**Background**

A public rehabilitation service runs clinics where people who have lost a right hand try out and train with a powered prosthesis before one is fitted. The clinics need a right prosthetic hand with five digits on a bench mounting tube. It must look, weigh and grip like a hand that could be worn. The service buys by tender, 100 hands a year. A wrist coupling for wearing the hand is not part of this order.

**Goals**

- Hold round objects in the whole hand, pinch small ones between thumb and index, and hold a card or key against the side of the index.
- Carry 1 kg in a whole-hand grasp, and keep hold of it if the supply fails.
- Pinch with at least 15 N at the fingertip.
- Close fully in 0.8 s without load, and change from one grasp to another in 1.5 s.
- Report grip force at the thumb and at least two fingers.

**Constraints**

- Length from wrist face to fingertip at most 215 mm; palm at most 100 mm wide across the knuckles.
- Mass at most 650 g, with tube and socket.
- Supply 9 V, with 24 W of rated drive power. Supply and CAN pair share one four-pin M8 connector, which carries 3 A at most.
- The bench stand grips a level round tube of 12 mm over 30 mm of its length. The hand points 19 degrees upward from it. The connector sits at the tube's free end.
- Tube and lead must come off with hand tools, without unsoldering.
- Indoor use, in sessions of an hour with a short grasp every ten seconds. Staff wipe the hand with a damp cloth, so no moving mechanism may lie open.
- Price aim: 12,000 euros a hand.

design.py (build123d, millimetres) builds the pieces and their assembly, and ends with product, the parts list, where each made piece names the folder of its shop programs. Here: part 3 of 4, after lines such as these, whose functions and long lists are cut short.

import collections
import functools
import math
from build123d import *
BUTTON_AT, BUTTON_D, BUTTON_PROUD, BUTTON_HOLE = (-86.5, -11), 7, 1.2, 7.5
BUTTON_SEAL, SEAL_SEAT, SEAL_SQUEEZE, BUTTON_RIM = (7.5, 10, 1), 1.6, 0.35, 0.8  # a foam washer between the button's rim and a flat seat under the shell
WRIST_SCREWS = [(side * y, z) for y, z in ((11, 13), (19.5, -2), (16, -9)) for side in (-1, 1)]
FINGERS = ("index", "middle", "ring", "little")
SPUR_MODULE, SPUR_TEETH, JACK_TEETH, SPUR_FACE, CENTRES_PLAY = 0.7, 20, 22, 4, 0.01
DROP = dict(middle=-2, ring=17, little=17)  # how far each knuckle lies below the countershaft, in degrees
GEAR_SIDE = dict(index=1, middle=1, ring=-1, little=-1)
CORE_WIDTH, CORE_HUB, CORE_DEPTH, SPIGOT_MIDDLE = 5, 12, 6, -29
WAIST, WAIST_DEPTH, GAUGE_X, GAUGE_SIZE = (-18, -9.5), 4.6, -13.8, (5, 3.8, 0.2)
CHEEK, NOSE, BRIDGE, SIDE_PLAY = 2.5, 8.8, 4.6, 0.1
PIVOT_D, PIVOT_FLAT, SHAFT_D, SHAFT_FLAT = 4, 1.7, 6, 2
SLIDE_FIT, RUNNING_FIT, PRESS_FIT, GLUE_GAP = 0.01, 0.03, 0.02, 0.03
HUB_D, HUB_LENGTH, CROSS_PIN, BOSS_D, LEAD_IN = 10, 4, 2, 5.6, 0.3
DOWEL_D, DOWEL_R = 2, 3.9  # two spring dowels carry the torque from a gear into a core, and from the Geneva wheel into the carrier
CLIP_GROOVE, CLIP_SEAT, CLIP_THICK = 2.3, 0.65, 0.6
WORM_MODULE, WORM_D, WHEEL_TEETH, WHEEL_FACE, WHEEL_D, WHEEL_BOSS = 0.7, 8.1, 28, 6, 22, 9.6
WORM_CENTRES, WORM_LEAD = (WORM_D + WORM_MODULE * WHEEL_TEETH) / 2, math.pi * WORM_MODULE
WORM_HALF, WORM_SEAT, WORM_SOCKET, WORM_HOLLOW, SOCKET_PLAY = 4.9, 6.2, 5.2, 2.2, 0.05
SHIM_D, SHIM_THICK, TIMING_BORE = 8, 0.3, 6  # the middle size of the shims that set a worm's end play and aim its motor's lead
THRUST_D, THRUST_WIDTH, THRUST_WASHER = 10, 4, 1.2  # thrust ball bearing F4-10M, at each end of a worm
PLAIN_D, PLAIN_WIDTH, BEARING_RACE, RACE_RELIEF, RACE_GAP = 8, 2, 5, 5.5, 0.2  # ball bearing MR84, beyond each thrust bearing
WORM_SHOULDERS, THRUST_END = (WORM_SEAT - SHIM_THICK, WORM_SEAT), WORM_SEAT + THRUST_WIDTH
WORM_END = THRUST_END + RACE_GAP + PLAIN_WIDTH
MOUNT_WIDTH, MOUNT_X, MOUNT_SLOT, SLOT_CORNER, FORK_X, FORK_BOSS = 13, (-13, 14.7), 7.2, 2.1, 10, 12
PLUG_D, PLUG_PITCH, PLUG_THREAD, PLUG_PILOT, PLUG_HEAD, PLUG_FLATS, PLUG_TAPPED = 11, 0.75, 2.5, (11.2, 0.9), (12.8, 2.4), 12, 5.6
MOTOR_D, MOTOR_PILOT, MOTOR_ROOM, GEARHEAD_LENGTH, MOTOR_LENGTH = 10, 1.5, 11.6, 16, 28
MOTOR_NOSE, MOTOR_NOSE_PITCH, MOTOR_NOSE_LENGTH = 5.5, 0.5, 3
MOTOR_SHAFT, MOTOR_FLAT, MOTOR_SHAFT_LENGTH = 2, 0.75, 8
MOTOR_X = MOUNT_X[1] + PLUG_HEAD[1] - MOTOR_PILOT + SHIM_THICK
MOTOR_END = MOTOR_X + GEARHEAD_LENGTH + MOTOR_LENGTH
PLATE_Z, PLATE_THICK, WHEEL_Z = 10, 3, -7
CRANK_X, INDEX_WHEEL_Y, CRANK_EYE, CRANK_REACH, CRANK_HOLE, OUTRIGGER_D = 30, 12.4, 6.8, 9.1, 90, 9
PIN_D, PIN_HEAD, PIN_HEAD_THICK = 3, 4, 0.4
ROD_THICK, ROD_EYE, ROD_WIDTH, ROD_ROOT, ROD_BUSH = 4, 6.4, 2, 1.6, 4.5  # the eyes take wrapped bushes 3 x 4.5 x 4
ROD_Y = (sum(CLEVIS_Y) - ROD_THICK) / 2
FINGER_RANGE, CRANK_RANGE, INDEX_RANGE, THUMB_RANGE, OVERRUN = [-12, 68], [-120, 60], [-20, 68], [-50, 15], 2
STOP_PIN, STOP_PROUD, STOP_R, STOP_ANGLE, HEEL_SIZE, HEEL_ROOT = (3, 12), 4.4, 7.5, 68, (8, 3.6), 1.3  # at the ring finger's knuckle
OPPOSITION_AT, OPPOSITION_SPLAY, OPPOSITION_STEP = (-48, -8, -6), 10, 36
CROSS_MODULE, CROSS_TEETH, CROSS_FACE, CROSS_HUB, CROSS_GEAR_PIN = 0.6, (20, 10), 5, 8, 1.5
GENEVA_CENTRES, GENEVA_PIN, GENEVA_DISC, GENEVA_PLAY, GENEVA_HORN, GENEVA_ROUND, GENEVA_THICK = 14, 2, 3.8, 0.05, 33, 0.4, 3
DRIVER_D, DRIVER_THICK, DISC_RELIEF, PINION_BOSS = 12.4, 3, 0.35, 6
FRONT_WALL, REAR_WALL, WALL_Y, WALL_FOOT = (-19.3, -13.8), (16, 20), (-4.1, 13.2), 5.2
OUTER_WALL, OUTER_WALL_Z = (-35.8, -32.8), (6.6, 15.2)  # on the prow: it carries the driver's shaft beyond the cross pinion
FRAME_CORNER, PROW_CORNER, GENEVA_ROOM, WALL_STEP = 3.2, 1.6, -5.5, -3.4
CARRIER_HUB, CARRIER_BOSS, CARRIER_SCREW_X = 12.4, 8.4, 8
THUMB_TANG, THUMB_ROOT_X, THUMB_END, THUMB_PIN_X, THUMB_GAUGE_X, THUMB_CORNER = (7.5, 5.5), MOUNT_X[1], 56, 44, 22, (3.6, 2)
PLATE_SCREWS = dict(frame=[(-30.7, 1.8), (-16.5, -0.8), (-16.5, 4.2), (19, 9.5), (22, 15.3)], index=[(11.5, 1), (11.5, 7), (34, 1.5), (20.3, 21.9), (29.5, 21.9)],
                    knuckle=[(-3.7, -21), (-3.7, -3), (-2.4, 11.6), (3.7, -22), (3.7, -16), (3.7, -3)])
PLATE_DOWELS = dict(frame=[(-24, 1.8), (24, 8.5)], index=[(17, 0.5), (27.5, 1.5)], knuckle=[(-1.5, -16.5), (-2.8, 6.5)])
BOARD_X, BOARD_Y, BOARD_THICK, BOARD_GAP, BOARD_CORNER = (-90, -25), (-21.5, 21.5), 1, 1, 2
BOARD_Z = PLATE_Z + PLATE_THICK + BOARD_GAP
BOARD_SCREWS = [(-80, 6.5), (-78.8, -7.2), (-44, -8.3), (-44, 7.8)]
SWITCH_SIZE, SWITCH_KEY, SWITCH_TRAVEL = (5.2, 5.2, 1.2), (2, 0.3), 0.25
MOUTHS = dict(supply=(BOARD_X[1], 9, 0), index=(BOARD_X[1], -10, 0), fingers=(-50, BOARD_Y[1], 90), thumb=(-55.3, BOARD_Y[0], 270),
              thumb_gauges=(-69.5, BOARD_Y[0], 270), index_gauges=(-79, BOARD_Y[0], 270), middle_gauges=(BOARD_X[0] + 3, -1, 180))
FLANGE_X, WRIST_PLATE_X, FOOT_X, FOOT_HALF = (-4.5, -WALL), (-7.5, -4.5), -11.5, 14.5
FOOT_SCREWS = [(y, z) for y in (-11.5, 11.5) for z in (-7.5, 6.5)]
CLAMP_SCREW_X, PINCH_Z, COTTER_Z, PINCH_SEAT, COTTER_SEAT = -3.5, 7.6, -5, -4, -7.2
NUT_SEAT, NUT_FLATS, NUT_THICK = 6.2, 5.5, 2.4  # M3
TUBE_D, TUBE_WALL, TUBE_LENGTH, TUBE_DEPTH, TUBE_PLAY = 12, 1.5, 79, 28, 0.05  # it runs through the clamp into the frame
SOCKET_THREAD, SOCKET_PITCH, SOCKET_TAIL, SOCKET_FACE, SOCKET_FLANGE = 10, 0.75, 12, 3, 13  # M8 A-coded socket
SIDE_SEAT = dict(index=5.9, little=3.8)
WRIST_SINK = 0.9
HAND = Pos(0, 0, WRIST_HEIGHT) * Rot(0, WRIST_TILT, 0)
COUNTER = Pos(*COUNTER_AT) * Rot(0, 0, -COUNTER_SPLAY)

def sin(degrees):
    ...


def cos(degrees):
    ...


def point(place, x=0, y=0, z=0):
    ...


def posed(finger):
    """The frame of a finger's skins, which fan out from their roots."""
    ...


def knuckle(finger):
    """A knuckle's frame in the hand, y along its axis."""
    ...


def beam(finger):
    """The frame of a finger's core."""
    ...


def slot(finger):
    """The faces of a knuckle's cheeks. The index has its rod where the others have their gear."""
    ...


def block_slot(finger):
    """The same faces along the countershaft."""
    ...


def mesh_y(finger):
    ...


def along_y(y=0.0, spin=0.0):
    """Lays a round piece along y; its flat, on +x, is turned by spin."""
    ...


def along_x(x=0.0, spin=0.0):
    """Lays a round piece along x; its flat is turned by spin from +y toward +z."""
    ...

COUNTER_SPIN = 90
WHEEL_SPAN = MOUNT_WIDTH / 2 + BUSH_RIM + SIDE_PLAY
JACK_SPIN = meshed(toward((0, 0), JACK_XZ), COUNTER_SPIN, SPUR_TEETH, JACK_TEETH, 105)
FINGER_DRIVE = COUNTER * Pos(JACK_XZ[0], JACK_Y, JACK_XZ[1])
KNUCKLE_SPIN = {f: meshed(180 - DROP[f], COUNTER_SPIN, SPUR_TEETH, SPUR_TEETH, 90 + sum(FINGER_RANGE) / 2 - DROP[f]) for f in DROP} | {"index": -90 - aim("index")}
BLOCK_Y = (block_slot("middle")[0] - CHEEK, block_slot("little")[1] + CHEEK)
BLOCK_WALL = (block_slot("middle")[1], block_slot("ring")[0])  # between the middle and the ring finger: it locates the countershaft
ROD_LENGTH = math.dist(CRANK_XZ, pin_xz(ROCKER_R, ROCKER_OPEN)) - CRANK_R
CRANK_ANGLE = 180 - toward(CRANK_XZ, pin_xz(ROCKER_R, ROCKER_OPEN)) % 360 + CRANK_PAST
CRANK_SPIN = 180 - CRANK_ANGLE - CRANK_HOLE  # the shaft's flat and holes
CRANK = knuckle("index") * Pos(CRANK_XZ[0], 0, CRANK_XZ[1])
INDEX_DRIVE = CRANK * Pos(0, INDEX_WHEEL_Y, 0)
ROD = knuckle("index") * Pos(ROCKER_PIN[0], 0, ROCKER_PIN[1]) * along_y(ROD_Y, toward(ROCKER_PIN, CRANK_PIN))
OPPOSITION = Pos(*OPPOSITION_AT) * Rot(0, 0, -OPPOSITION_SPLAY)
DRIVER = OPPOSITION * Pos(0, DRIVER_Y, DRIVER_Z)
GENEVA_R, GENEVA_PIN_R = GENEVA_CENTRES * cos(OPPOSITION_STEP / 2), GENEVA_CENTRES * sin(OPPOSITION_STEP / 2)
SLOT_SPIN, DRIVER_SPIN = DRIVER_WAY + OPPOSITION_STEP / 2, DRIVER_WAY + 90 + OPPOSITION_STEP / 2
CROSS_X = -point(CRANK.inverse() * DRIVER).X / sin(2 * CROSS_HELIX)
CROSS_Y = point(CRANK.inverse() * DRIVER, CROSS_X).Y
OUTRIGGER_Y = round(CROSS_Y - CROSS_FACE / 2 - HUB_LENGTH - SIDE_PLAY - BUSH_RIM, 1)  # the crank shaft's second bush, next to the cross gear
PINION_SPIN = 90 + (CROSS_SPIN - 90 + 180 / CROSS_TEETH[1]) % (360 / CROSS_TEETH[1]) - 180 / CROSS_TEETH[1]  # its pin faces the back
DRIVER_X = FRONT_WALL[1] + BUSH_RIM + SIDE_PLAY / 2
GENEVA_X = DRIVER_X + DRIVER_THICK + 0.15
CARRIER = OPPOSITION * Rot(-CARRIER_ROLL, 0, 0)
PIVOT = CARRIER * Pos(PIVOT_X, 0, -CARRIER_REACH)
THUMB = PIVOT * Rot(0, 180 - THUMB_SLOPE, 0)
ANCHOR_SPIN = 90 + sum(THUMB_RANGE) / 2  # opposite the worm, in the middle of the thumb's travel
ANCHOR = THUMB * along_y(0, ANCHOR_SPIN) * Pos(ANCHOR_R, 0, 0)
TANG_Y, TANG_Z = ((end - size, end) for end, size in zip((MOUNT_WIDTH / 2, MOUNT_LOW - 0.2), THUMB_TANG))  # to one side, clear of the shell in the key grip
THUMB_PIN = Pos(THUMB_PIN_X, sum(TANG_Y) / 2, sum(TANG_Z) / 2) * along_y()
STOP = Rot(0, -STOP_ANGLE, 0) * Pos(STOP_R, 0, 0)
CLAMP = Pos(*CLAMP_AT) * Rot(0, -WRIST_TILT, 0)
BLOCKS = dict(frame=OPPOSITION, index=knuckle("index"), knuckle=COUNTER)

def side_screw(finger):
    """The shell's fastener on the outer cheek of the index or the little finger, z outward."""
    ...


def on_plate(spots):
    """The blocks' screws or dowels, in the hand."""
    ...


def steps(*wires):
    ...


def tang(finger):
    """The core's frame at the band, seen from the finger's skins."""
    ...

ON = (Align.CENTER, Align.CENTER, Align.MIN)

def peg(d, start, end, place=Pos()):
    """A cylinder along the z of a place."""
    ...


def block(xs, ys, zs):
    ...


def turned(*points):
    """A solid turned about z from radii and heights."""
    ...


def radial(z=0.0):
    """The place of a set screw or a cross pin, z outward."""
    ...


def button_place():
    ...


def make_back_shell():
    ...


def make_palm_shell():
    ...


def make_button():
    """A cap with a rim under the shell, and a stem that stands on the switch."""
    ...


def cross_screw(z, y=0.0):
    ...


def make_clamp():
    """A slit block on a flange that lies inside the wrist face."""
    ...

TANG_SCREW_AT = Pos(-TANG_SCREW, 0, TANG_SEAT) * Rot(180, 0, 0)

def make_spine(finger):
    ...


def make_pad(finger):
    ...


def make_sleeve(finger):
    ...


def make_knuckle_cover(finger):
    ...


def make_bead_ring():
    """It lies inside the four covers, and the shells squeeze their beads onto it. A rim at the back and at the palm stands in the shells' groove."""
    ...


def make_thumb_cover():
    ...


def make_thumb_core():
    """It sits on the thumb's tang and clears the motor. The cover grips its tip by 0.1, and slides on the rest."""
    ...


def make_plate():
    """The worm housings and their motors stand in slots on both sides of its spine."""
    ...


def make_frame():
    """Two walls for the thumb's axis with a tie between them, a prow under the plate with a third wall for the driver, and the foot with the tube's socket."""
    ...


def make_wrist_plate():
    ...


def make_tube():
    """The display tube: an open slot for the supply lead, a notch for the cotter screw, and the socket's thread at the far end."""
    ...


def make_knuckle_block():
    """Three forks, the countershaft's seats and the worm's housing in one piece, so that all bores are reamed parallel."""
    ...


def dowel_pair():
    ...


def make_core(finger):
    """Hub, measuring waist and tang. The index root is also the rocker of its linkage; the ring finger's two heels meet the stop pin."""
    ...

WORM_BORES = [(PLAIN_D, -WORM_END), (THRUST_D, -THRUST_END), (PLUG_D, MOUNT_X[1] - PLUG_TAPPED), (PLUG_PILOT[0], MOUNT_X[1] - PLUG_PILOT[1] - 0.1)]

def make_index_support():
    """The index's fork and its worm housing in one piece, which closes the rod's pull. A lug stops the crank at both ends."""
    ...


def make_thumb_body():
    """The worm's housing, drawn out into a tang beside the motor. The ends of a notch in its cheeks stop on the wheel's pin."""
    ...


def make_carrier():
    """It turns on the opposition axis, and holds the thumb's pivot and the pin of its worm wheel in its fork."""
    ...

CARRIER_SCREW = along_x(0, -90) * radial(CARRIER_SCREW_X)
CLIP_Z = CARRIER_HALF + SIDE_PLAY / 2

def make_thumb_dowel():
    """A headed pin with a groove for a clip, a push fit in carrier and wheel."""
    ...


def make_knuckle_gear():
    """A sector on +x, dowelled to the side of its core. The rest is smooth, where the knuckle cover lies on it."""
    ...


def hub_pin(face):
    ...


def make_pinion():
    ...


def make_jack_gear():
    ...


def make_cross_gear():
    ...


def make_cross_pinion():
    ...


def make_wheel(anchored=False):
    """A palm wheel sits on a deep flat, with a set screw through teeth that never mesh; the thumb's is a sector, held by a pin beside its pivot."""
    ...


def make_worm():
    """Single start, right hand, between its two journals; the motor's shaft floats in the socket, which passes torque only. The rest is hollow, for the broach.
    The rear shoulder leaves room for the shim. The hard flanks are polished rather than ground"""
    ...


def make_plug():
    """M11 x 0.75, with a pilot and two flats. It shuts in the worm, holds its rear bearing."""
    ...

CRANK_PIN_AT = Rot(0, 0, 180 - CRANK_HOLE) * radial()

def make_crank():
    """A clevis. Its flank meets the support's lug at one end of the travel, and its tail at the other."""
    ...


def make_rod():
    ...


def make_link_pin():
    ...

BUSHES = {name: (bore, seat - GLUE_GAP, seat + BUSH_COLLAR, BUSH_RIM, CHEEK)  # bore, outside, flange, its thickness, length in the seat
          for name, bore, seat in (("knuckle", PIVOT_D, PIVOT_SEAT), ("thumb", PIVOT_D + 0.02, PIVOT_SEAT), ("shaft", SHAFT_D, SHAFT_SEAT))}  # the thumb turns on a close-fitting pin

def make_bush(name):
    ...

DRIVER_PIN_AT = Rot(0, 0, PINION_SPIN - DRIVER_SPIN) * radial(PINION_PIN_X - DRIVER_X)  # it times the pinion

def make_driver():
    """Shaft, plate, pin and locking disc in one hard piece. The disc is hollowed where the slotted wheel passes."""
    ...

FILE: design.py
def make_geneva_wheel():
    """One slot, on +x, between two locking hollows. The horns are rounded, to lead in pin and disc."""
    horn = [(GENEVA_R * cos(GENEVA_HORN), side * GENEVA_R * sin(GENEVA_HORN)) for side in (-1, 1)]
    with BuildPart() as wheel:
        with BuildSketch() as outline:
            with BuildLine():
                ThreePointArc(horn[0], (GENEVA_R, 0), horn[1])
                Polyline(horn[0], (0, 0), horn[1])
            make_face()
            Circle(CARRIER_HUB / 2)
            fillet(outline.vertices().filter_by(lambda v: abs(math.hypot(v.X, v.Y) - CARRIER_HUB / 2) < 0.01 and abs(v.Y) > 1), PROW_CORNER)
            with PolarLocations(GENEVA_CENTRES, 2, -OPPOSITION_STEP / 2, 2 * OPPOSITION_STEP):
                Circle(GENEVA_DISC / 2 + GENEVA_PLAY, mode=Mode.SUBTRACT)
            with Locations((GENEVA_CENTRES - 0.2, 0)):
                SlotCenterToCenter(2 * GENEVA_PIN_R, GENEVA_PIN + 2 * GENEVA_PLAY, mode=Mode.SUBTRACT)
            fillet(outline.vertices().filter_by(lambda v: abs(math.hypot(v.X, v.Y) - GENEVA_R) < 0.01), GENEVA_ROUND)
        extrude(amount=GENEVA_THICK)
        add(peg(BOSS_D, DRIVER_X - GENEVA_X, 0))
        add([peg(PIVOT_D, -5, 5), *(peg(DOWEL_D, 0, GENEVA_THICK, place) for place in dowel_pair())], mode=Mode.SUBTRACT)
    return wheel.part


# ---- Shafts: each from z = 0 to its length, with its flat and its cross holes on x

Shaft = collections.namedtuple("Shaft", "length thick flat holes")  # thick: how much of it is 6 mm; flat: from, to and height; holes: place and size
HUB_END = SPUR_FACE / 2 + HUB_LENGTH
COUNTER_START, JACK_START = mesh_y("middle") - HUB_END, WHEEL_SPAN + SPUR_FACE / 2 + HUB_END


def seat_flat(middle):
    return middle - 1.5, middle + 1.5, PIVOT_FLAT


def wheel_shaft(length, wheel, *holes):
    """The wheel's flat runs out at the step to the small journal."""
    end = wheel + MOUNT_SLOT / 2 - SIDE_PLAY
    return Shaft(length, end, (wheel - MOUNT_SLOT / 2, end, SHAFT_FLAT - SLIDE_FIT), holes)


SHAFTS = {
    "knuckle": Shaft(slot("middle")[1] - slot("middle")[0] + 2 * CHEEK, 0, seat_flat(CHEEK - slot("middle")[0]), ()),
    "opposition": Shaft(REAR_WALL[0] - FRONT_WALL[1] + 2 * CHEEK, 0, seat_flat(CARRIER_SCREW_X - FRONT_WALL[1] + CHEEK), ()),
    "counter": Shaft(BLOCK_Y[1] - COUNTER_START, BLOCK_Y[1] - COUNTER_START, None,
                     [(mesh_y(f) - GEAR_SIDE[f] * (SPUR_FACE + HUB_LENGTH) / 2 - COUNTER_START, CROSS_PIN) for f in DROP]),
    "jack": wheel_shaft(JACK_START + WHEEL_SPAN - SIDE_PLAY, JACK_START, (HUB_LENGTH / 2, CROSS_PIN)),
    "crank": wheel_shaft(CROSS_Y + (CROSS_FACE + CORE_WIDTH) / 2, INDEX_WHEEL_Y + CORE_WIDTH / 2,
                         (CORE_WIDTH / 2, CROSS_PIN), (CROSS_Y + (CORE_WIDTH - CROSS_FACE - HUB_LENGTH) / 2, CROSS_GEAR_PIN)),
}


def shaft_steps(name):
    """Radius, start and end of each diameter."""
    length, thick = SHAFTS[name][:2]
    return [((d - RUNNING_FIT) / 2, start, end) for d, start, end in ((SHAFT_D, 0, thick), (PIVOT_D, thick, length)) if end > start]


def make_shaft(name):
    (length, _, flat, holes), side = SHAFTS[name], [(r, z) for r, *ends in shaft_steps(name) for z in ends]
    first, last = side[0][0], side[-1][0]
    with BuildPart() as shaft:
        add(Rot(0, 0, 90) * turned((0, 0), (first - LEAD_IN, 0), (first, LEAD_IN), *side[1:-1], (last, length - LEAD_IN), (last - LEAD_IN, length), (0, length)))
        add([peg(d, -4, 4, radial(z)) for z, d in holes] + [block((flat[2], 4), (-4, 4), flat[:2])] if flat else [peg(d, -4, 4, radial(z)) for z, d in holes], mode=Mode.SUBTRACT)
    return shaft.part


# ---- The bare board

def make_board():
    with BuildPart() as board:
        with BuildSketch():
            with Locations((sum(BOARD_X) / 2, sum(BOARD_Y) / 2)):
                RectangleRounded(BOARD_X[1] - BOARD_X[0], BOARD_Y[1] - BOARD_Y[0], BOARD_CORNER)
            with Locations(*BOARD_SCREWS):
                Circle(1.1, mode=Mode.SUBTRACT)
        extrude(amount=BOARD_THICK)
    return board.part


# ---- Bought parts

def make_gearmotor():
    """10 mm brushless motor and gearhead; the front face at z = 0, the threaded nose below it."""
    r, end = MOTOR_D / 2, GEARHEAD_LENGTH + MOTOR_LENGTH
    with BuildPart() as motor:
        add(turned((1.05, -MOTOR_NOSE_LENGTH), (MOTOR_NOSE / 2, -MOTOR_NOSE_LENGTH), (MOTOR_NOSE / 2, 0), (r, 0), (r, GEARHEAD_LENGTH - 0.2),
                   (r - 0.2, GEARHEAD_LENGTH), (r, GEARHEAD_LENGTH + 0.2), (r, end - 0.4), (r - 0.4, end), (0, end), (0, 2), (1.05, 2)))
    return motor.part


def make_motor_shaft():
    with BuildPart() as shaft:
        add(peg(MOTOR_SHAFT - SLIDE_FIT, -MOTOR_SHAFT_LENGTH, 1.95))
        add(block((MOTOR_FLAT - SLIDE_FIT, 2), (-2, 2), (-MOTOR_SHAFT_LENGTH, -MOTOR_NOSE_LENGTH)), mode=Mode.SUBTRACT)
    return shaft.part


def make_inner_ring():
    with BuildPart() as ring:
        add(turned((PIVOT_D / 2, 0), (BEARING_RACE / 2, 0), (BEARING_RACE / 2, PLAIN_WIDTH), (PIVOT_D / 2, PLAIN_WIDTH)))
    return ring.part


def make_outer_ring():
    """With its balls and cage as one band."""
    r, bore, lip, width = PLAIN_D / 2, BEARING_RACE / 2 + 0.03, PLAIN_D / 2 - 0.55, PLAIN_WIDTH
    with BuildPart() as ring:
        add(turned((bore, 0.2), (lip, 0.2), (lip, 0), (r, 0), (r, width), (lip, width), (lip, width - 0.2), (bore, width - 0.2)))
    return ring.part


def make_shaft_washer():
    """The turning half of a thrust bearing, with its balls and cage as one band."""
    r, bore, race = THRUST_D / 2 - 0.1, PIVOT_D / 2, THRUST_WIDTH - THRUST_WASHER - 0.02
    with BuildPart() as washer:
        add(turned((bore, 0), (r, 0), (r, THRUST_WASHER), (r - 0.6, THRUST_WASHER), (r - 0.6, race), (bore + 0.7, race), (bore + 0.7, THRUST_WASHER), (bore, THRUST_WASHER)))
    return washer.part


def make_housing_washer():
    with BuildPart() as washer:
        add(peg(THRUST_D, THRUST_WIDTH - THRUST_WASHER, THRUST_WIDTH))
        add(peg(PIVOT_D + 0.2, 0, THRUST_WIDTH), mode=Mode.SUBTRACT)
    return washer.part


def make_screw(kind, d, length):
    """ISO 4762 cap, ISO 10642 countersunk, ISO 7045 pan and ISO 4026 set screws, and pan-head screws for plastics."""
    r = d / 2
    head, high = {"cap": ({1.6: 3, 2: 3.8}.get(d), d), "pan": ({2: 4, 2.2: 4, 3: 5.6}.get(d), 2.4 if d > 2.5 else 1.6)}.get(kind, (2.24 * d, 0))
    top = {"cap": lambda: [(r, 0), (head / 2, 0), (head / 2, 0.9 * high), (0.46 * head, high)],
           "pan": lambda: [(r, 0), (head / 2, 0), (head / 2, 0.45 * high), (0.43 * head, 0.75 * high), (0.3 * head, high)],
           "sunk": lambda: [(r, -0.62 * d), (head / 2, 0)], "set": lambda: [(r, 0)]}[kind]()
    with BuildPart() as screw:
        add(turned((0, -length), (0.76 * r, -length), (r, 0.12 * d - length), *top, (0, high)))
        with BuildSketch(Plane.XY.offset(high)):
            if kind == "pan":
                Rectangle(0.5 * head, 0.12 * head)
                Rectangle(0.12 * head, 0.5 * head)
            else:
                RegularPolygon({"cap": 0.75, "sunk": 0.32 * d, "set": 0.45}[kind], 6, major_radius=False)
        extrude(amount=-0.45 * d, mode=Mode.SUBTRACT)
    return screw.part


def make_nut():
    with BuildPart() as nut:
        with BuildSketch():
            RegularPolygon(NUT_FLATS / 2, 6, major_radius=False)
            Circle(1.5, mode=Mode.SUBTRACT)
        extrude(amount=NUT_THICK)
    return nut.part


def make_dowel(d, length):
    with BuildPart() as dowel:
        Cylinder(d / 2, length, align=ON)
        chamfer(dowel.edges().filter_by(GeomType.CIRCLE), d / 10)
    return dowel.part


def make_spring_pin(d, length):
    """ISO 8752, as it sits in its hole; the middle of its length at z = 0."""
    r, bore, end = d / 2, 0.3 * d, length / 2
    with BuildPart() as pin:
        add(turned((bore, -end), (0.85 * r, -end), (r, 0.23 * d - end), (r, end - 0.23 * d), (0.85 * r, end), (bore, end)))
        add(block((-0.06 * d, 0.06 * d), (-r, 0), (-end, end)), mode=Mode.SUBTRACT)
    return pin.part


def make_clip():
    """E-clip DIN 6799, size 2.3."""
    with BuildPart() as clip:
        with BuildSketch():
            Circle(3)
            Circle(CLIP_GROOVE / 2, mode=Mode.SUBTRACT)
            Polygon((0, -0.97), (3.2, -1.1), (3.2, 1.1), (0, 0.97), align=None, mode=Mode.SUBTRACT)
        extrude(amount=CLIP_THICK)
    return clip.part


def make_ring(bore, d, length):
    """A spacer, a shim, a washer or a plain bush."""
    with BuildPart() as ring:
        with BuildSketch():
            Circle(d / 2)
            Circle(bore / 2, mode=Mode.SUBTRACT)
        extrude(amount=length)
    return ring.part


def make_gauge():
    with BuildPart() as gauge:
        Box(*GAUGE_SIZE, align=ON)
    return gauge.part


def make_switch():
    with BuildPart() as switch:
        Box(*SWITCH_SIZE, align=ON)
        add([peg(3.04, 0.6 - SWITCH_TRAVEL, 0.9), peg(SWITCH_KEY[0] + 0.04, 0.9, SWITCH_SIZE[2])], mode=Mode.SUBTRACT)
    return switch.part


def make_switch_key():
    with BuildPart() as key:
        add([peg(3, 0.6, 0.9), peg(SWITCH_KEY[0], 0.9, SWITCH_SIZE[2] + SWITCH_KEY[1])])
    return key.part


def make_socket_shell():
    with BuildPart() as shell:
        add(turned((4, -SOCKET_TAIL), (SOCKET_THREAD / 2, -SOCKET_TAIL), (SOCKET_THREAD / 2, 0), (SOCKET_FLANGE / 2, 0),
                   (SOCKET_FLANGE / 2, SOCKET_FACE - 0.4), (SOCKET_FLANGE / 2 - 0.4, SOCKET_FACE), (4, SOCKET_FACE)))
    return shell.part


def make_socket_insert():
    with BuildPart() as insert:
        add([peg(8, -SOCKET_TAIL, -4), peg(5.4, -4, SOCKET_FACE - 0.5)])
        with BuildSketch(Plane.XY.offset(SOCKET_FACE)):
            with PolarLocations(1.75, 4, 45):
                Circle(0.55)
            with Locations((0, 2.7)):
                Rectangle(0.9, 0.7)
        extrude(amount=-7, mode=Mode.SUBTRACT)
    return insert.part


if __name__ == "__main__":
    FLIP = Rot(180, 0, 0)
    GEARED, SENSED = FINGERS[1:], FINGERS[:2]
    DRIVES = [THUMB, INDEX_DRIVE, FINGER_DRIVE]
    WHEEL_SPINS = [ANCHOR_SPIN, CRANK_SPIN, JACK_SPIN]

    def facing(frame, y, way):
        """Along the y of a frame, with z toward +y (1) or -y (-1)."""
        return frame * along_y(y) * (FLIP if way < 0 else Pos())

    worm_axes = [drive * Pos(0, 0, WORM_CENTRES) for drive in DRIVES]
    worms = [axis * along_x(0, -90 - WHEEL_TEETH * (spin + 90)) for axis, spin in zip(worm_axes, WHEEL_SPINS)]
    wheels = [drive * along_y(0, spin) for drive, spin in zip(DRIVES, WHEEL_SPINS)]
    worm_ends = [axis * along_x() * turn for axis in worm_axes for turn in (FLIP, Pos())]
    hinges = {f: knuckle(f) * along_y(0, KNUCKLE_SPIN[f]) * (FLIP if GEAR_SIDE[f] < 0 else Pos()) for f in FINGERS}  # z toward the gear
    pinions = [COUNTER * along_y(mesh_y(f), COUNTER_SPIN) * (FLIP if GEAR_SIDE[f] > 0 else Pos()) for f in GEARED]
    jack_gear = wheels[2] * Pos(0, 0, WHEEL_SPAN + SPUR_FACE / 2)
    crank, crank_shaft = CRANK * along_y(0, -CRANK_ANGLE), CRANK * along_y(0, CRANK_SPIN)
    cross_gear = crank_shaft * Pos(0, 0, CROSS_Y) * FLIP
    driver, geneva = DRIVER * along_x(DRIVER_X, DRIVER_SPIN), OPPOSITION * along_x(GENEVA_X, SLOT_SPIN)
    rod_eyes, thumb_pins = [ROD * Pos(x, 0, 0) for x in (0, ROD_LENGTH)], [wheels[0], ANCHOR]
    knuckle_seats = [facing(knuckle(f), y, way) for f in FINGERS for y, way in zip(slot(f), (-1, 1))]
    pivot_seats = [OPPOSITION * along_x(FRONT_WALL[1]) * FLIP, OPPOSITION * along_x(REAR_WALL[0]), DRIVER * along_x(FRONT_WALL[1]) * FLIP, DRIVER * along_x(FRONT_WALL[0]),
                   facing(CRANK, OUTRIGGER_Y, -1), facing(FINGER_DRIVE, -MOUNT_WIDTH / 2, 1), DRIVER * along_x(OUTER_WALL[1]) * FLIP]
    shaft_seats = [facing(INDEX_DRIVE, -MOUNT_WIDTH / 2, 1), facing(FINGER_DRIVE, MOUNT_WIDTH / 2, -1),
                   facing(COUNTER, BLOCK_WALL[0], 1), facing(COUNTER, BLOCK_WALL[1], -1), facing(COUNTER, block_slot("little")[1], 1)]
    thumb_seats = [facing(THUMB, -way * MOUNT_WIDTH / 2, way) for way in (1, -1)]
    set_screws = [*(place * Pos(0, 0, PIVOT_FLAT + 3) for place in (*(hinges[f] * radial() for f in FINGERS), CARRIER * CARRIER_SCREW)),
                  *(place * radial() * Pos(0, 0, SHAFT_FLAT - SLIDE_FIT + 3) for place in wheels[1:])]
    cross_pins = [*(place * hub_pin(SPUR_FACE) for place in (*pinions, jack_gear)), crank * CRANK_PIN_AT]
    gauges = [beam(f) * Pos(GAUGE_X, 0, 0) * Rot(turn, 0, 0) * Pos(0, 0, out) for f in SENSED for turn, out in ((0, WAIST_DEPTH / 2), (90, CORE_WIDTH / 2))]
    gauges += [THUMB * Pos(THUMB_GAUGE_X + 2, sum(TANG_Y) / 2, sum(TANG_Z) / 2) * Rot(turn, 0, 0) * Pos(0, 0, size / 2) for turn, size in zip((90, 180), THUMB_TANG)]
    sides = [knuckle(f) * side_screw(f) * Pos(0, 0, seat) for f, seat in SIDE_SEAT.items()]
    tube_end, switch_seat = CLAMP * along_x(TUBE_LENGTH - TUBE_DEPTH), Pos(*BUTTON_AT, BOARD_Z + BOARD_THICK)

    worm, wheel, plug, gearmotor, motor_shaft = make_worm(), make_wheel(), make_plug(), make_gearmotor(), make_motor_shaft()
    inner_ring, outer_ring, shaft_washer, housing_washer = make_inner_ring(), make_outer_ring(), make_shaft_washer(), make_housing_washer()
    knuckle_bush, thumb_bush, shaft_bush = (make_bush(name) for name in BUSHES)
    knuckle_shaft, knuckle_gear, pinion, link_pin = make_shaft("knuckle"), make_knuckle_gear(), make_pinion(), make_link_pin()
    rod_bush, worm_shim, timing_shim = make_ring(PIN_D + SLIDE_FIT, ROD_BUSH, ROD_THICK), make_ring(PIVOT_D, SHIM_D, SHIM_THICK), make_ring(TIMING_BORE, SHIM_D, SHIM_THICK)
    set_screw, plate_screw, foot_screw = make_screw("set", 2, 3), make_screw("sunk", 2, 6), make_screw("sunk", 2.5, 6)
    board_screw, wrist_screw, tang_screw = make_screw("pan", 2, 5), make_screw("pan", 2, 6), make_screw("cap", 1.6, 6)
    dowel, thumb_dowel, clip = make_dowel(DOWEL_D, 6), make_thumb_dowel(), make_clip()
    gear_dowel, carrier_dowel, cross_pin = make_spring_pin(DOWEL_D, 8), make_spring_pin(DOWEL_D, 6), make_spring_pin(CROSS_PIN, HUB_D)
    board_spacer, gauge = make_ring(2.2, 4, BOARD_GAP), make_gauge()

    assembly = Compound(children=[
        HAND * Pos(0, 0, PLATE_Z) * make_plate(),  # Carrier plate-1
        HAND * OPPOSITION * make_frame(),  # Main frame-1
        HAND * along_x(WRIST_PLATE_X[0]) * make_wrist_plate(),  # Wrist plate-1
        HAND * make_clamp(),  # Wrist clamp-1
        HAND * CLAMP * along_x(-TUBE_DEPTH) * make_tube(),  # Display tube-1
        HAND * make_back_shell(),  # Back shell-1
        HAND * make_palm_shell(),  # Palm shell-1
        HAND * Pos(*BUTTON_AT) * make_button(),  # Button-1
        HAND * button_place() * Pos(0, 0, -SEAL_SEAT - BUTTON_SEAL[2]) * make_ring(*BUTTON_SEAL),  # Button seal-1
        HAND * make_knuckle_cover("index"),  # Index knuckle cover-1
        HAND * make_knuckle_cover("middle"),  # Middle knuckle cover-1
        HAND * make_knuckle_cover("ring"),  # Ring knuckle cover-1
        HAND * make_knuckle_cover("little"),  # Little knuckle cover-1
        HAND * make_bead_ring(),  # Bead ring-1
        HAND * make_thumb_cover(),  # Thumb cover-1
        HAND * THUMB * make_thumb_core(),  # Thumb core-1
        HAND * THUMB * make_thumb_body(),  # Thumb body-1
        HAND * CARRIER * make_carrier(),  # Thumb carrier-1
        HAND * knuckle("index") * make_index_support(),  # Index support-1
        HAND * COUNTER * make_knuckle_block(),  # Knuckle block-1
        HAND * beam("index") * make_core("index"),  # Index core-1
        HAND * posed("index") * make_spine("index"),  # Index spine-1
        HAND * posed("index") * make_pad("index"),  # Index pad-1
        HAND * posed("index") * make_sleeve("index"),  # Index sleeve-1
        HAND * beam("middle") * make_core("middle"),  # Middle core-1
        HAND * posed("middle") * make_spine("middle"),  # Middle spine-1
        HAND * posed("middle") * make_pad("middle"),  # Middle pad-1
        HAND * posed("middle") * make_sleeve("middle"),  # Middle sleeve-1
        HAND * beam("ring") * make_core("ring"),  # Ring core-1
        HAND * posed("ring") * make_spine("ring"),  # Ring spine-1
        HAND * posed("ring") * make_pad("ring"),  # Ring pad-1
        HAND * posed("ring") * make_sleeve("ring"),  # Ring sleeve-1
        HAND * beam("little") * make_core("little"),  # Little core-1
        HAND * posed("little") * make_spine("little"),  # Little spine-1
        HAND * posed("little") * make_pad("little"),  # Little pad-1
        HAND * posed("little") * make_sleeve("little"),  # Little sleeve-1
        *[HAND * seat * knuckle_bush for seat in knuckle_seats + pivot_seats],  # Knuckle bush
        *[HAND * seat * shaft_bush for seat in shaft_seats],  # Shaft bush
        *[HAND * seat * thumb_bush for seat in thumb_seats],  # Thumb bush
        *[HAND * hinges[f] * Pos(0, 0, slot("middle")[0] - CHEEK) * knuckle_shaft for f in FINGERS],  # Knuckle shaft
        HAND * knuckle("ring") * STOP * along_y(slot("ring")[1] - STOP_PROUD) * make_dowel(*STOP_PIN),  # Stop pin-1
        *[HAND * hinges[f] * Pos(0, 0, (CORE_WIDTH + SPUR_FACE) / 2) * Rot(0, 0, -90 * GEAR_SIDE[f]) * knuckle_gear for f in GEARED],  # Knuckle gear
        *[HAND * hinges[f] * place * Pos(0, 0, CORE_WIDTH / 2 - SIDE_PLAY) * Rot(0, 0, 90) * gear_dowel for f in GEARED for place in dowel_pair()],  # Gear dowel
        *[HAND * place * pinion for place in pinions],  # Pinion
        HAND * COUNTER * along_y(COUNTER_START, COUNTER_SPIN) * make_shaft("counter"),  # Countershaft-1
        HAND * jack_gear * make_jack_gear(),  # Jack gear-1
        HAND * wheels[2] * Pos(0, 0, JACK_START) * FLIP * make_shaft("jack"),  # Jack shaft-1
        *[HAND * place * worm for place in worms],  # Worm
        *[HAND * place * Pos(0, 0, WORM_SHOULDERS[0]) * worm_shim for place in worms],  # Worm shim
        HAND * wheels[0] * make_wheel(True),  # Thumb wheel-1
        *[HAND * place * wheel for place in wheels[1:]],  # Worm wheel
        *[HAND * axis * along_x(THRUST_END, 90) * plug for axis in worm_axes],  # Worm plug
        *[HAND * axis * along_x(MOTOR_X - SHIM_THICK) * timing_shim for axis in worm_axes],  # Timing shim
        *[HAND * axis * along_x(MOTOR_X) * gearmotor for axis in worm_axes],  # Gearmotor
        *[HAND * place * Pos(0, 0, MOTOR_X) * motor_shaft for place in worms],  # Gearmotor shaft
        HAND * crank * make_crank(),  # Crank-1
        HAND * crank_shaft * Pos(0, 0, -CORE_WIDTH / 2) * make_shaft("crank"),  # Crank shaft-1
        HAND * ROD * make_rod(),  # Connecting rod-1
        *[HAND * eye * rod_bush for eye in rod_eyes],  # Rod bush
        *[HAND * eye * Pos(0, 0, -ROD_Y) * link_pin for eye in rod_eyes],  # Link pin
        HAND * cross_gear * make_cross_gear(),  # Cross gear-1
        HAND * cross_gear * hub_pin(CROSS_FACE) * make_spring_pin(CROSS_GEAR_PIN, CROSS_HUB),  # Cross gear pin-1
        *[HAND * place * cross_pin for place in cross_pins],  # Cross pin
        HAND * DRIVER * along_x(CROSS_X, PINION_SPIN) * make_cross_pinion(),  # Cross pinion-1
        HAND * driver * make_driver(),  # Geneva driver-1
        HAND * driver * DRIVER_PIN_AT * make_spring_pin(CROSS_GEAR_PIN, PINION_BOSS),  # Cross pinion pin-1
        HAND * geneva * make_geneva_wheel(),  # Geneva wheel-1
        *[HAND * geneva * place * Pos(0, 0, GENEVA_THICK + SIDE_PLAY) * Rot(0, 0, 90) * carrier_dowel for place in dowel_pair()],  # Carrier dowel
        HAND * CARRIER * along_x(FRONT_WALL[1] - CHEEK, -90) * make_shaft("opposition"),  # Opposition shaft-1
        *[HAND * place * thumb_dowel for place in thumb_pins],  # Thumb dowel
        *[HAND * place * Pos(0, 0, CLIP_Z + 0.03) * Rot(0, 0, 90) * clip for place in thumb_pins],  # Clip
        *[HAND * end * Pos(0, 0, WORM_END - PLAIN_WIDTH) * inner_ring for end in worm_ends],  # Bearing inner ring
        *[HAND * end * Pos(0, 0, WORM_END - PLAIN_WIDTH) * outer_ring for end in worm_ends],  # Bearing outer ring
        *[HAND * end * Pos(0, 0, WORM_SEAT) * shaft_washer for end in worm_ends],  # Thrust bearing inner ring
        *[HAND * end * Pos(0, 0, WORM_SEAT) * housing_washer for end in worm_ends],  # Thrust bearing outer ring
        *[HAND * place * set_screw for place in set_screws],  # Set screw
        *[HAND * Pos(*p, PLATE_Z + PLATE_THICK) * plate_screw for p in on_plate(PLATE_SCREWS)],  # Plate screw
        *[HAND * Pos(*p, PLATE_Z - PLATE_THICK) * dowel for p in on_plate(PLATE_DOWELS)],  # Plate dowel
        *[HAND * Pos(0, *p) * along_x(WRIST_PLATE_X[1]) * foot_screw for p in FOOT_SCREWS],  # Foot screw
        *[HAND * Pos(0, *p) * along_x(-WRIST_SINK) * wrist_screw for p in WRIST_SCREWS],  # Wrist screw
        HAND * sides[0] * make_screw("cap", 2, 10),  # Index side screw-1
        HAND * sides[1] * make_screw("cap", 2, 8),  # Little side screw-1
        *[HAND * posed(f) * tang(f) * TANG_SCREW_AT * tang_screw for f in FINGERS],  # Tang screw
        HAND * cross_screw(PINCH_Z, PINCH_SEAT) * FLIP * make_screw("pan", 2.2, 9.5),  # Pinch screw-1
        HAND * cross_screw(COTTER_Z, COTTER_SEAT) * FLIP * make_screw("pan", 3, 16),  # Cotter screw-1
        HAND * cross_screw(COTTER_Z, NUT_SEAT) * make_nut(),  # Cotter nut-1
        HAND * THUMB * THUMB_PIN * Pos(0, 0, -7) * make_dowel(DOWEL_D, 14),  # Thumb pin-1
        HAND * Pos(0, 0, BOARD_Z) * make_board(),  # Controller board-1
        *[HAND * Pos(*p, BOARD_Z - BOARD_GAP) * board_spacer for p in BOARD_SCREWS],  # Board spacer
        *[HAND * Pos(*p, BOARD_Z + BOARD_THICK) * board_screw for p in BOARD_SCREWS],  # Board screw
        HAND * switch_seat * make_switch(),  # Switch-1
        HAND * switch_seat * make_switch_key(),  # Switch key-1
        *[HAND * place * gauge for place in gauges],  # Strain gauge
        HAND * tube_end * make_socket_shell(),  # Socket shell-1
        HAND * tube_end * make_socket_insert(),  # Socket insert-1
    ])

    def at(place=Pos(), x=0, y=0, z=0):
        return [round(v, 4) for v in point(HAND * place, x, y, z)]

    def way(place=Pos(), x=0, y=0, z=0):
        return [round(v, 6) for v in (point(HAND * place, x, y, z) - point(HAND * place)).normalized()]

    def copies(name, *numbers):
        return [f"{name}-{n}" for n in numbers]

    def made(name, material, finish, **more):
        return {name: {"folder": name.lower().replace(" ", "_"), "material": material, "finish": finish, **more}}

    def thread(male, d, pitch, start, end):
        return {"threads": [{"male": male, "d": d, "pitch": pitch, "from": start, "to": end}]}

    def hinge(name, on, moves, place, axis, **more):
        return {"name": name, "type": "hinge", "on": on, "moves": moves, "at": at(place), "axis": way(place, *axis), **more}

    def put(names, place=None, *direction, travel=20):
        step = {"put": [names] if isinstance(names, str) else names}
        return step | {"from": way(place, *direction), "travel": travel} if place else step

    def led(names, place, *moves):
        return {"put": [names] if isinstance(names, str) else names, "path": [[a - b for a, b in zip(at(place, *move), at(place))] for move in moves]}

    def rings(n, kind="Bearing"):
        return [f"{kind} inner ring-{n}", f"{kind} outer ring-{n}"]

    def along_axis(names, place, way=1, travel=8):
        """Pieces that come from the +z (1) or the -z (-1) of their place."""
        return put(names, place, 0, 0, way, travel=travel)

    def locked(n):
        return along_axis(f"Set screw-{n}", set_screws[n - 1])

    def bushed(n):
        """A knuckle's two bushes go in from the slot."""
        return [led(f"Knuckle bush-{k + 1}", knuckle_seats[k], (0, 0, -3), (-14, 0, 0)) for k in (2 * n - 2, 2 * n - 1)]

    def drive_steps(n):
        """The worm goes into its housing with its bearings, and with the shim that leaves it 0 to 0.02 of end play when the plug's head is seated.
        The lead's way is marked on the seated plug. On the bench the gearmotor is tightened on the timing shim that brings its lead to the mark: 0.05 is 36 degrees.
        The plug goes back in by its flats, with the lead free."""
        drive, front, rear = DRIVES[n - 1], 2 * n - 1, 2 * n
        return [put(rings(front), drive, 1, 0, 0, travel=30), put(rings(front, "Thrust bearing"), drive, 1, 0, 0, travel=28),
                put(f"Worm-{n}", drive, 1, 0, 0, travel=28), put(f"Worm shim-{n}", drive, 1, 0, 0, travel=12), put(rings(rear, "Thrust bearing"), drive, 1, 0, 0, travel=10),
                {"group": f"motor {n}", "steps": [put(f"Worm plug-{n}"), put(rings(rear), drive, -1, 0, 0, travel=4), put(f"Timing shim-{n}", drive, 1, 0, 0, travel=4),
                                                  put([f"Gearmotor-{n}", f"Gearmotor shaft-{n}"], drive, 1, 0, 0, travel=12)]},
                put(f"@motor {n}", drive, 1, 0, 0, travel=10), put(WHEELS[n - 1], drive, 0, 0, -1, travel=20)]

    def knuckle_steps(n):
        f = FINGERS[n - 1]
        return [*bushed(n), {"group": f"{f} root", "steps": [put(f"{f.title()} core-1"), along_axis(f"Knuckle gear-{n - 1}", hinges[f], travel=3),
                                                             along_axis(copies("Gear dowel", 2 * n - 3, 2 * n - 2), hinges[f], travel=9)]},
                put(f"@{f} root", knuckle(f) * Rot(0, -DROP[f], 0), -1, 0, 0), along_axis(f"Knuckle shaft-{n}", hinges[f], -1, 40 if f == "ring" else 17), locked(n)]

    def fastened(name):
        """A block's dowels, and then its screws."""
        def numbers(spots):
            first = sum(len(spots[other]) for other in list(BLOCKS)[:list(BLOCKS).index(name)])
            return range(first + 1, first + len(spots[name]) + 1)
        return [along_axis(copies("Plate dowel", *numbers(PLATE_DOWELS)), H), along_axis(copies("Plate screw", *numbers(PLATE_SCREWS)), H)]

    def finger_steps(n):
        f = FINGERS[n - 1]
        name = f.title()
        return [{"group": f"{f} finger", "steps": [put(f"{name} spine-1"), {"put": [f"{name} pad-1"], "in_place": "poured"},
                                                   put(f"{name} sleeve-1", posed(f), 1, 0, 0, travel=30)]},
                put(f"@{f} finger", beam(f), -1, 0, 0, travel=45), put(f"Tang screw-{n}", beam(f), 0, 0, -1, travel=12)]

    def lead(d, finish, *points):
        """A cable through (body, frame, x, y, z) points, each headed along the line through its neighbours."""
        spots = [Vector(at(*p[1:])) for p in points]
        ways = [(spots[min(k + 1, len(spots) - 1)] - spots[max(k - 1, 0)]).normalized() for k in range(len(spots))]
        return {"d": d, "finish": finish, "through": [[p[0], list(spot), list(heading)] for p, spot, heading in zip(points, spots, ways)]}

    def plugged(socket, before=3, high=1.2, aside=0.0):
        """The last stretch of a lead, straight into its socket on the board."""
        mouth = Pos(*MOUTHS[socket][:2], BOARD_Z + BOARD_THICK) * Rot(0, 0, MOUTHS[socket][2])
        return [("palm", mouth, before, aside, high - before / 6), ("palm", mouth, 0, aside, high)]

    def points(body, place, *spots):
        return [(body, place, *spot) for spot in spots]

    def thumb_way(x):
        """Beside the thumb's pivot and up the carrier, close to both axes."""
        return [("thumb carrier", PIVOT, x, -12.5, 0), ("thumb carrier", CARRIER, x + 1, -13, -8)]

    TAIL = MOTOR_END - 2  # where a motor's lead leaves its case
    # The loops over the index and the middle knuckle: they pay out the 9 mm that a fist takes, and 2 mm more
    LOOPS = dict(index=[(-6.4, 0.8, 6.4), (-2.9, -3.8, 10.3), (1, -2.8, 11), (2.8, 2.7, 9.9), (5.7, 5.8, 12.7), (10.5, 4.5, 13.1), (21, 0.8, 13.7)],
                 middle=[(-5.8, -1.1, 6.3), (-3.6, -6.6, 8.1), (0.4, -6.5, 11.1), (2.7, -3.1, 12.7), (5.6, 2.9, 16.2), (12, 8.9, 16.4), (15, 10.1, 17.6)])
    HOUSINGS, WHEELS = ("Thumb body-1", "Index support-1", "Knuckle block-1"), ("Thumb wheel-1", "Worm wheel-1", "Worm wheel-2")
    HUBS = [*(f"{f.title()} core-1" for f in FINGERS), "Thumb carrier-1", *WHEELS[1:]]
    SEATS = {"Knuckle bush": ["Index support-1"] * 2 + ["Knuckle block-1"] * 6 + ["Main frame-1"] * 4 + [*HOUSINGS[1:], "Main frame-1"],
             "Shaft bush": list(HOUSINGS[1:]) + ["Knuckle block-1"] * 3, "Thumb bush": ["Thumb body-1"] * 2}
    ALLOY, STEEL, BRONZE, BLACK, WHITE = "aluminium 7075-T6", "alloy steel 42CrMo4", "phosphor bronze", "#262628 plastic", "#efefe9 rubber"
    ANODISED, PHOSPHATED = "anodised aluminium", "blackened steel"
    GEARMOTOR = "brushless DC motor 10 mm, 9 V 8 W, with Hall sensors and 64:1 high-torque planetary gearhead, 0.1 N m, 0.2 N m intermittent"
    SOCKET = "circular connector M8 A, 4 pins, panel, front mount, 30 V, 3 A"
    own_drives = Pos(), knuckle("index").inverse() * INDEX_DRIVE, COUNTER.inverse() * FINGER_DRIVE
    plug_seats = [thread(False, PLUG_D, PLUG_PITCH, *(list(point(place, x, 0, WORM_CENTRES)) for x in (WORM_BORES[3][1], WORM_BORES[2][1]))) for place in own_drives]
    H = Pos()

    product = {
        "name": "Five-finger prosthetic hand",
        "yearly": 100,
        "pieces": {
            **{k: v for name in ("Back shell", "Palm shell", "Button", "Wrist clamp") for k, v in made(name, "PA12", BLACK).items()},
            **made("Bead ring", "PA12", BLACK, flexible=True),
            **made("Thumb core", "PA12", "white plastic"), **made("Thumb cover", "silicone", WHITE),
            **{k: v for f in FINGERS for part, material, finish in (("core", ALLOY, ANODISED), ("spine", "PA12", BLACK),
                                                                   ("pad", "silicone", "#dcdddd rubber"), ("sleeve", "silicone", "#e2e3e3 rubber"),
                                                                   ("knuckle cover", "silicone", WHITE))
               for k, v in made(f"{f.title()} {part}", material, finish).items()},
            **{k: v for name in ("Carrier plate", "Main frame", "Wrist plate", "Thumb carrier") for k, v in made(name, ALLOY, ANODISED).items()},
            **{k: v for name, seat in zip(HOUSINGS, plug_seats) for k, v in made(name[:-2], ALLOY, ANODISED, **seat).items()},
            **made("Display tube", "aluminium 6061-T6", ANODISED),
            **{k: v for name in ("Knuckle shaft", "Countershaft", "Jack shaft", "Crank shaft", "Opposition shaft", "Knuckle gear", "Pinion", "Jack gear",
                                 "Crank", "Connecting rod", "Link pin", "Geneva driver", "Geneva wheel", "Thumb dowel")
               for k, v in made(name, STEEL, PHOSPHATED).items()},
            **made("Worm", STEEL, "polished steel"),
            **{k: v for name in ("Cross gear", "Cross pinion") for k, v in made(name, "case-hardening steel 16MnCr5", PHOSPHATED).items()},
            **{k: v for name in (*SEATS, "Worm wheel", "Thumb wheel") for k, v in made(name, BRONZE, "bronze").items()},
            **made("Worm plug", "brass C360", "brass", **thread(True, PLUG_D, PLUG_PITCH, [0, 0, 0], [0, 0, PLUG_THREAD])),
            **made("Controller board", "FR4", "green plastic"),
            "Gearmotor": {"bought": GEARMOTOR, "finish": "steel", "material": "steel", "grams": 17,
                          **thread(True, MOTOR_NOSE, MOTOR_NOSE_PITCH, [0, 0, 0], [0, 0, -MOTOR_NOSE_LENGTH])},
            "Gearmotor shaft": {"bought": GEARMOTOR, "finish": "steel", "material": "steel", "grams": 0.2},
            **{f"{kind} {ring} ring": {"bought": name, "finish": "steel", "material": "bearing steel", "grams": round(grams * share, 2)}
               for kind, name, grams, part in (("Bearing", "ball bearing MR84, 4 x 8 x 2, greased", 0.36, 0.25),
                                               ("Thrust bearing", "thrust ball bearing F4-10M, 4 x 10 x 4, grooved races, greased", 1.4, 0.6))
               for ring, share in (("inner", part), ("outer", 1 - part))},
            "Set screw": {"bought": "ISO4026 M2x3"}, "Plate screw": {"bought": "ISO10642 M2x6"}, "Foot screw": {"bought": "ISO10642 M2.5x6"},
            "Wrist screw": {"bought": "ISO7045 M2x6"}, "Board screw": {"bought": "ISO7045 M2x5"},
            "Index side screw": {"bought": "ISO4762 M2x10", "finish": "blackened steel"},
            "Little side screw": {"bought": "ISO4762 M2x8", "finish": "blackened steel"},
            "Tang screw": {"bought": "ISO4762 M1.6x6", "finish": "blackened steel"},
            "Pinch screw": {"bought": "TAPPING 2.2x9.5", "finish": "blackened steel"},
            "Cotter screw": {"bought": "ISO7045 M3x16", "finish": "blackened steel"}, "Cotter nut": {"bought": "ISO4032 M3", "finish": "blackened steel"},
            "Thumb pin": {"bought": "ISO2338 2x14"}, "Plate dowel": {"bought": "ISO2338 2x6"},
            "Stop pin": {"bought": "hardened dowel pin 3 m6 x 12, steel, ISO 8734", "material": "hardened steel, 60 HRC", "finish": "ground steel", "grams": 0.66},
            "Rod bush": {"bought": "wrapped composite bush 3 x 4.5 x 4, ISO 3547, 140 MPa swinging, 250 MPa at rest",
                         "material": "mild steel strip with sintered bronze and PTFE lining", "finish": "tin-plated steel", "grams": 0.27},
            **{name: {"bought": f"shim ring {bore} x {SHIM_D} x {SHIM_THICK}, from a set of {sizes}", "material": "stainless steel 304", "finish": "stainless steel", "grams": grams}
               for name, bore, sizes, grams in (("Worm shim", PIVOT_D, "0.1 to 0.5 in steps of 0.02", 0.09), ("Timing shim", TIMING_BORE, "0.1 to 0.55 in steps of 0.05", 0.05))},
            "Button seal": {"bought": "self-adhesive washer 7.5 x 10 x 1, soft closed-cell EPDM foam", "material": "foam", "finish": "black rubber", "grams": 0.01},
            **{name: {"bought": f"slotted spring pin ISO 8752 {size}, heavy duty, {shear} kN", "material": "spring steel", "finish": "oiled spring steel", "grams": grams, "flexible": True}
               for name, size, shear, grams in (("Cross pin", "2 x 10", 2.82, 0.146), ("Cross gear pin", "1.5 x 8", 1.58, 0.066), ("Cross pinion pin", "1.5 x 6", 1.58, 0.05),
                                                ("Gear dowel", "2 x 8", 2.82, 0.117), ("Carrier dowel", "2 x 6", 2.82, 0.088))},
            "Clip": {"bought": "DIN6799 2.3", "flexible": True},
            "Board spacer": {"bought": "round spacer M2 x 1, bore 2.2, outside 4, nylon", "finish": "white plastic", "material": "PA6", "grams": 0.02},
            **{name: {"bought": "tactile switch 5.2 x 5.2 x 1.5, surface mount, 3.4 N", "finish": "black plastic", "material": "PA6", "grams": grams}
               for name, grams in (("Switch", 0.08), ("Switch key", 0.01))},
            "Strain gauge": {"bought": "foil strain gauge, full bridge, 1 kohm", "finish": "#c47a1c plastic", "material": "polyimide", "grams": 0.01},
            "Socket shell": {"bought": SOCKET, "material": "brass, nickel plated", "finish": "nickel", "grams": 5,
                             **thread(True, SOCKET_THREAD, SOCKET_PITCH, [0, 0, -SOCKET_TAIL], [0, 0, 0])},
            "Socket insert": {"bought": SOCKET, "material": "pa66", "finish": "black plastic", "grams": 1.3},
        },
        "bodies": {
            "palm": ["Carrier plate-1"],
            **{f: [*(f"{f.title()} {part}-1" for part in ("core", "spine", "pad", "sleeve")), f"Knuckle shaft-{n}", f"Set screw-{n}", f"Tang screw-{n}",
                   *([f"Knuckle gear-{n - 1}", *copies("Gear dowel", 2 * n - 3, 2 * n - 2)] if f in GEARED else ["Link pin-1"]),
                   *copies("Strain gauge", 2 * n - 1, 2 * n) * (f in SENSED)]
               for n, f in enumerate(FINGERS, 1)},
            "countershaft": ["Countershaft-1", *copies("Pinion", 1, 2, 3), *copies("Cross pin", 1, 2, 3)],
            "jack shaft": ["Jack shaft-1", "Jack gear-1", "Worm wheel-2", "Set screw-7", "Cross pin-4"],
            "crank": ["Crank-1", "Crank shaft-1", "Worm wheel-1", "Cross gear-1", "Link pin-2", "Set screw-6", "Cross pin-5", "Cross gear pin-1"],
            "button": ["Button-1", "Switch key-1"],  # the cap only stands on the key, whose dome lifts both
            "rod": ["Connecting rod-1", *copies("Rod bush", 1, 2)],
            "geneva driver": ["Geneva driver-1", "Cross pinion-1", "Cross pinion pin-1"],
            "thumb carrier": ["Thumb carrier-1", "Geneva wheel-1", "Opposition shaft-1", "Thumb wheel-1", "Set screw-5", *copies("Thumb dowel", 1, 2), *copies("Clip", 1, 2),
                              *copies("Carrier dowel", 1, 2)],
            "thumb": ["Thumb body-1", "Thumb core-1", "Thumb cover-1", "Thumb pin-1", "Gearmotor-1", "Worm plug-1", "Timing shim-1", *copies("Strain gauge", 5, 6),
                      *copies("Bearing outer ring", 1, 2), *copies("Thrust bearing outer ring", 1, 2), *copies("Thumb bush", 1, 2)],
            **{f"{name} worm": [f"Worm-{n}", f"Worm shim-{n}", f"Gearmotor shaft-{n}", *copies("Bearing inner ring", 2 * n - 1, 2 * n), *copies("Thrust bearing inner ring", 2 * n - 1, 2 * n)]
               for n, name in enumerate(("thumb", "index", "finger"), 1)},
        },
        "joins": [
            # Retaining compound: seats so small can't take a press fit that outlasts their tolerances.
            *([f"{name}-{n}", seat, "glue"] for name, seats in SEATS.items() for n, seat in enumerate(seats, 1)),
            ["Stop pin-1", "Knuckle block-1", "glue"],
            *(pair for n, housing in enumerate(HOUSINGS, 1) for pair in ([f"Worm plug-{n}", housing, "glue"], [f"Gearmotor-{n}", f"Worm plug-{n}", "glue"])),
            *([f"Set screw-{n}", hub, "glue"] for n, hub in enumerate(HUBS, 1)),
            ["Link pin-1", "Index core-1", "press"], ["Link pin-2", "Crank-1", "press"],  # ground, in reamed holes
            *([f"Rod bush-{n}", "Connecting rod-1", "press"] for n in (1, 2)),  # wrapped bushes come oversize for a reamed seat
            # Dowels, m6 in reamed holes
            ["Thumb pin-1", "Thumb body-1", "press"],
            *([f"Plate dowel-{2 * n - k}", name, "press"] for n, name in enumerate(("Main frame-1", *HOUSINGS[1:]), 1) for k in (0, 1)),
            # Spring pins, which grip whatever hardening does to their holes
            *([f"Gear dowel-{2 * n - k}", name, "press"] for n, f in enumerate(GEARED, 1) for k in (0, 1) for name in (f"{f.title()} core-1", f"Knuckle gear-{n}")),
            *([f"Carrier dowel-{n}", name, "press"] for n in (1, 2) for name in ("Thumb carrier-1", "Geneva wheel-1")),
            *([f"Cross pin-{n}", hub, "press"] for n, hub in enumerate((*copies("Pinion", 1, 2, 3), "Jack gear-1", "Crank-1"), 1)),
            ["Cross gear pin-1", "Cross gear-1", "press"], ["Cross pinion pin-1", "Cross pinion-1", "press"],
            *([f"{f.title()} pad-1", f"{f.title()} spine-1", "overmould"] for f in FINGERS),
            *([f"{f.title()} sleeve-1", f"{f.title()} spine-1", "press"] for f in FINGERS), ["Thumb cover-1", "Thumb core-1", "press"],
            # Silicone adhesive: the cuffs on the sleeves' necks, and the thumb cover's flange on primer under the palm shell's rim
            *([f"{f.title()} knuckle cover-1", f"{f.title()} sleeve-1", "glue"] for f in FINGERS), ["Thumb cover-1", "Palm shell-1", "glue"],
            # The same adhesive closes the knuckle covers' seams, from bead to web, so that the four are one boot
            *([f"{a.title()} knuckle cover-1", f"{b.title()} knuckle cover-1", "glue"] for a, b in steps(*FINGERS)), ["Button seal-1", "Back shell-1", "glue"],
            *([f"Strain gauge-{2 * n + k}", name, "glue"] for k in (1, 2) for n, name in enumerate(("Index core-1", "Middle core-1", "Thumb body-1"))),
            ["Display tube-1", "Wrist clamp-1", "clamp"], ["Switch-1", "Controller board-1", "solder"], ["Socket insert-1", "Socket shell-1", "press"],
        ],
        "joints": [
            hinge("index crank", "palm", "crank", CRANK, (0, -1, 0), range=CRANK_RANGE),
            hinge("index rod", "crank", "rod", rod_eyes[1], (0, 0, 1)),
            hinge("index knuckle", "palm", "index", knuckle("index"), (0, -1, 0), range=INDEX_RANGE),
            hinge("middle knuckle", "palm", "middle", knuckle("middle"), (0, -1, 0), range=FINGER_RANGE),
            hinge("ring knuckle", "palm", "ring", knuckle("ring"), (0, -1, 0), range=FINGER_RANGE),
            hinge("little knuckle", "palm", "little", knuckle("little"), (0, -1, 0), range=FINGER_RANGE),
            hinge("thumb opposition", "palm", "thumb carrier", OPPOSITION, (-1, 0, 0), range=[0, OPPOSITION_STEP]),
            hinge("thumb flexion", "thumb carrier", "thumb", PIVOT, (0, 1, 0), range=THUMB_RANGE),
            hinge("countershaft", "palm", "countershaft", COUNTER, (0, -1, 0)),
            hinge("jack shaft", "palm", "jack shaft", FINGER_DRIVE, (0, -1, 0)),
            hinge("geneva driver", "palm", "geneva driver", DRIVER, (1, 0, 0)),
            hinge("thumb worm", "thumb", "thumb worm", worm_axes[0], (1, 0, 0)),
            hinge("index worm", "palm", "index worm", worm_axes[1], (1, 0, 0)),
            hinge("finger worm", "palm", "finger worm", worm_axes[2], (1, 0, 0)),
            {"name": "button", "type": "slide", "on": "palm", "moves": "button", "at": at(switch_seat), "axis": way(H, 0, 0, -1),
             "range": [0, SWITCH_TRAVEL], "holds_by": ["Switch key-1", "Switch-1"]},
        ],
        "stops": [{"joint": "button", "at": end, "between": ["Switch key-1", "Switch-1"]} for end in (0, SWITCH_TRAVEL)],
        "loops": [{"between": ["rod", "index"], "at": at(rod_eyes[0]), "axis": way(ROD, 0, 0, 1)}],
        "couples": [
            {"follows": "countershaft", "drive": "middle knuckle", "ratio": -1, "between": ["Pinion-1", "Knuckle gear-1"]},
            {"follows": "ring knuckle", "drive": "countershaft", "ratio": -1, "between": ["Knuckle gear-2", "Pinion-2"]},
            {"follows": "little knuckle", "drive": "countershaft", "ratio": -1, "between": ["Knuckle gear-3", "Pinion-3"]},
            {"follows": "jack shaft", "drive": "countershaft", "ratio": -SPUR_TEETH / JACK_TEETH, "between": ["Jack gear-1", "Pinion-3"]},
            {"follows": "finger worm", "drive": "jack shaft", "ratio": WHEEL_TEETH, "between": ["Worm-3", WHEELS[2]]},
            {"follows": "index worm", "drive": "index crank", "ratio": WHEEL_TEETH, "between": ["Worm-2", WHEELS[1]]},
            {"follows": "thumb worm", "drive": "thumb flexion", "ratio": WHEEL_TEETH, "between": ["Worm-1", WHEELS[0]]},
            {"follows": "geneva driver", "drive": "index crank", "ratio": -CROSS_TEETH[0] / CROSS_TEETH[1], "between": ["Cross pinion-1", "Cross gear-1"]},
        ],
        "followers": [{"joint": "thumb opposition", "between": ["Geneva wheel-1", "Geneva driver-1"], "pushed": True}],
        # Motor 1.8 mN m per A, gearhead 64:1 at 73%: 0.1 N m at 1.2 A for good, and its short-time limit of 0.2 N m at 2.4 A for a grasp; 740 rpm unloaded.
        # The greased worm takes that up 28 times at 44%, and holds it without current: 250 N on the wheel's teeth and on a thrust bearing.
        # Two or three throated teeth share it along lines, at 480 MPa.
        # Thumb 31 N at the pad; index 28 N, and 21 N in a pinch; the other three 30 N at 60 mm, through 22:20 at 82%.
        # While the Geneva pin is in its slot the index grips nothing, and the controller holds its motor to 0.6 A: a thumb that meets something as it swings just stops.
        "drives": [
            {"joint": "thumb flexion", "by": ["Gearmotor-1", "Gearmotor shaft-1"], "rated": 1.2, "peak": 2.46, "speed": 158},
            {"joint": "index crank", "by": ["Gearmotor-2", "Gearmotor shaft-2"], "rated": 1.2, "peak": 2.46, "speed": 158},
            {"joint": "middle knuckle", "by": ["Gearmotor-3", "Gearmotor shaft-3"], "rated": 0.9, "peak": 1.8, "speed": 174},
        ],
        "tools": [*({"on": f"{f.title()} pad-1", "at": at(posed(f), -58, 0, -16), "payload_kg": 1} for f in SENSED),
                  {"on": "Thumb core-1", "at": at(THUMB, 75, 0, WORM_CENTRES), "payload_kg": 1}],
        # The boots are Shore A 10 silicone, which bears 800%, and stop no joint. A fist stretches the knuckle covers by 40%. The thumb cover slides on
        # its core up to the tip, so that the open thumb stretches 60 mm of its web side by half, which takes 0.3 N m of the drive.
        # The index alone shears the bonded web beside it by 12 mm, which stretches the two folds there by 70%.
        "slings": [["Thumb cover-1", "palm", "thumb"], *([f"{f.title()} knuckle cover-1", "palm", f] for f in FINGERS)],
        "order": [
            put("Carrier plate-1"),
            {"group": "thumb base", "steps": [
                put("Main frame-1"), *(led(f"Knuckle bush-{n}", OPPOSITION, (x, 0, 0), (0, -15, 0)) for n, x in ((9, 4), (10, -4))),
                *(along_axis(f"Knuckle bush-{n}", pivot_seats[n - 9], -1, 4) for n in (11, 12, 15)),
                put("Cross pinion-1", DRIVER, 0, 1, 0, travel=12), led("Geneva driver-1", DRIVER, (22.5, 0, 0), (0, 0, 14)), along_axis("Cross pinion pin-1", driver * DRIVER_PIN_AT),
                {"group": "carrier", "steps": [put("Thumb carrier-1"), along_axis("Geneva wheel-1", geneva, -1, 3), along_axis(copies("Carrier dowel", 1, 2), geneva, -1)]},
                put("@carrier", OPPOSITION * Rot(SLOT_SPIN - OPPOSITION_STEP / 2, 0, 0), 0, -1, 0, travel=30),
                put("Opposition shaft-1", OPPOSITION, -1, 0, 0, travel=52), locked(5)]},
            along_axis("@thumb base", H, -1, 10), *fastened("frame"),
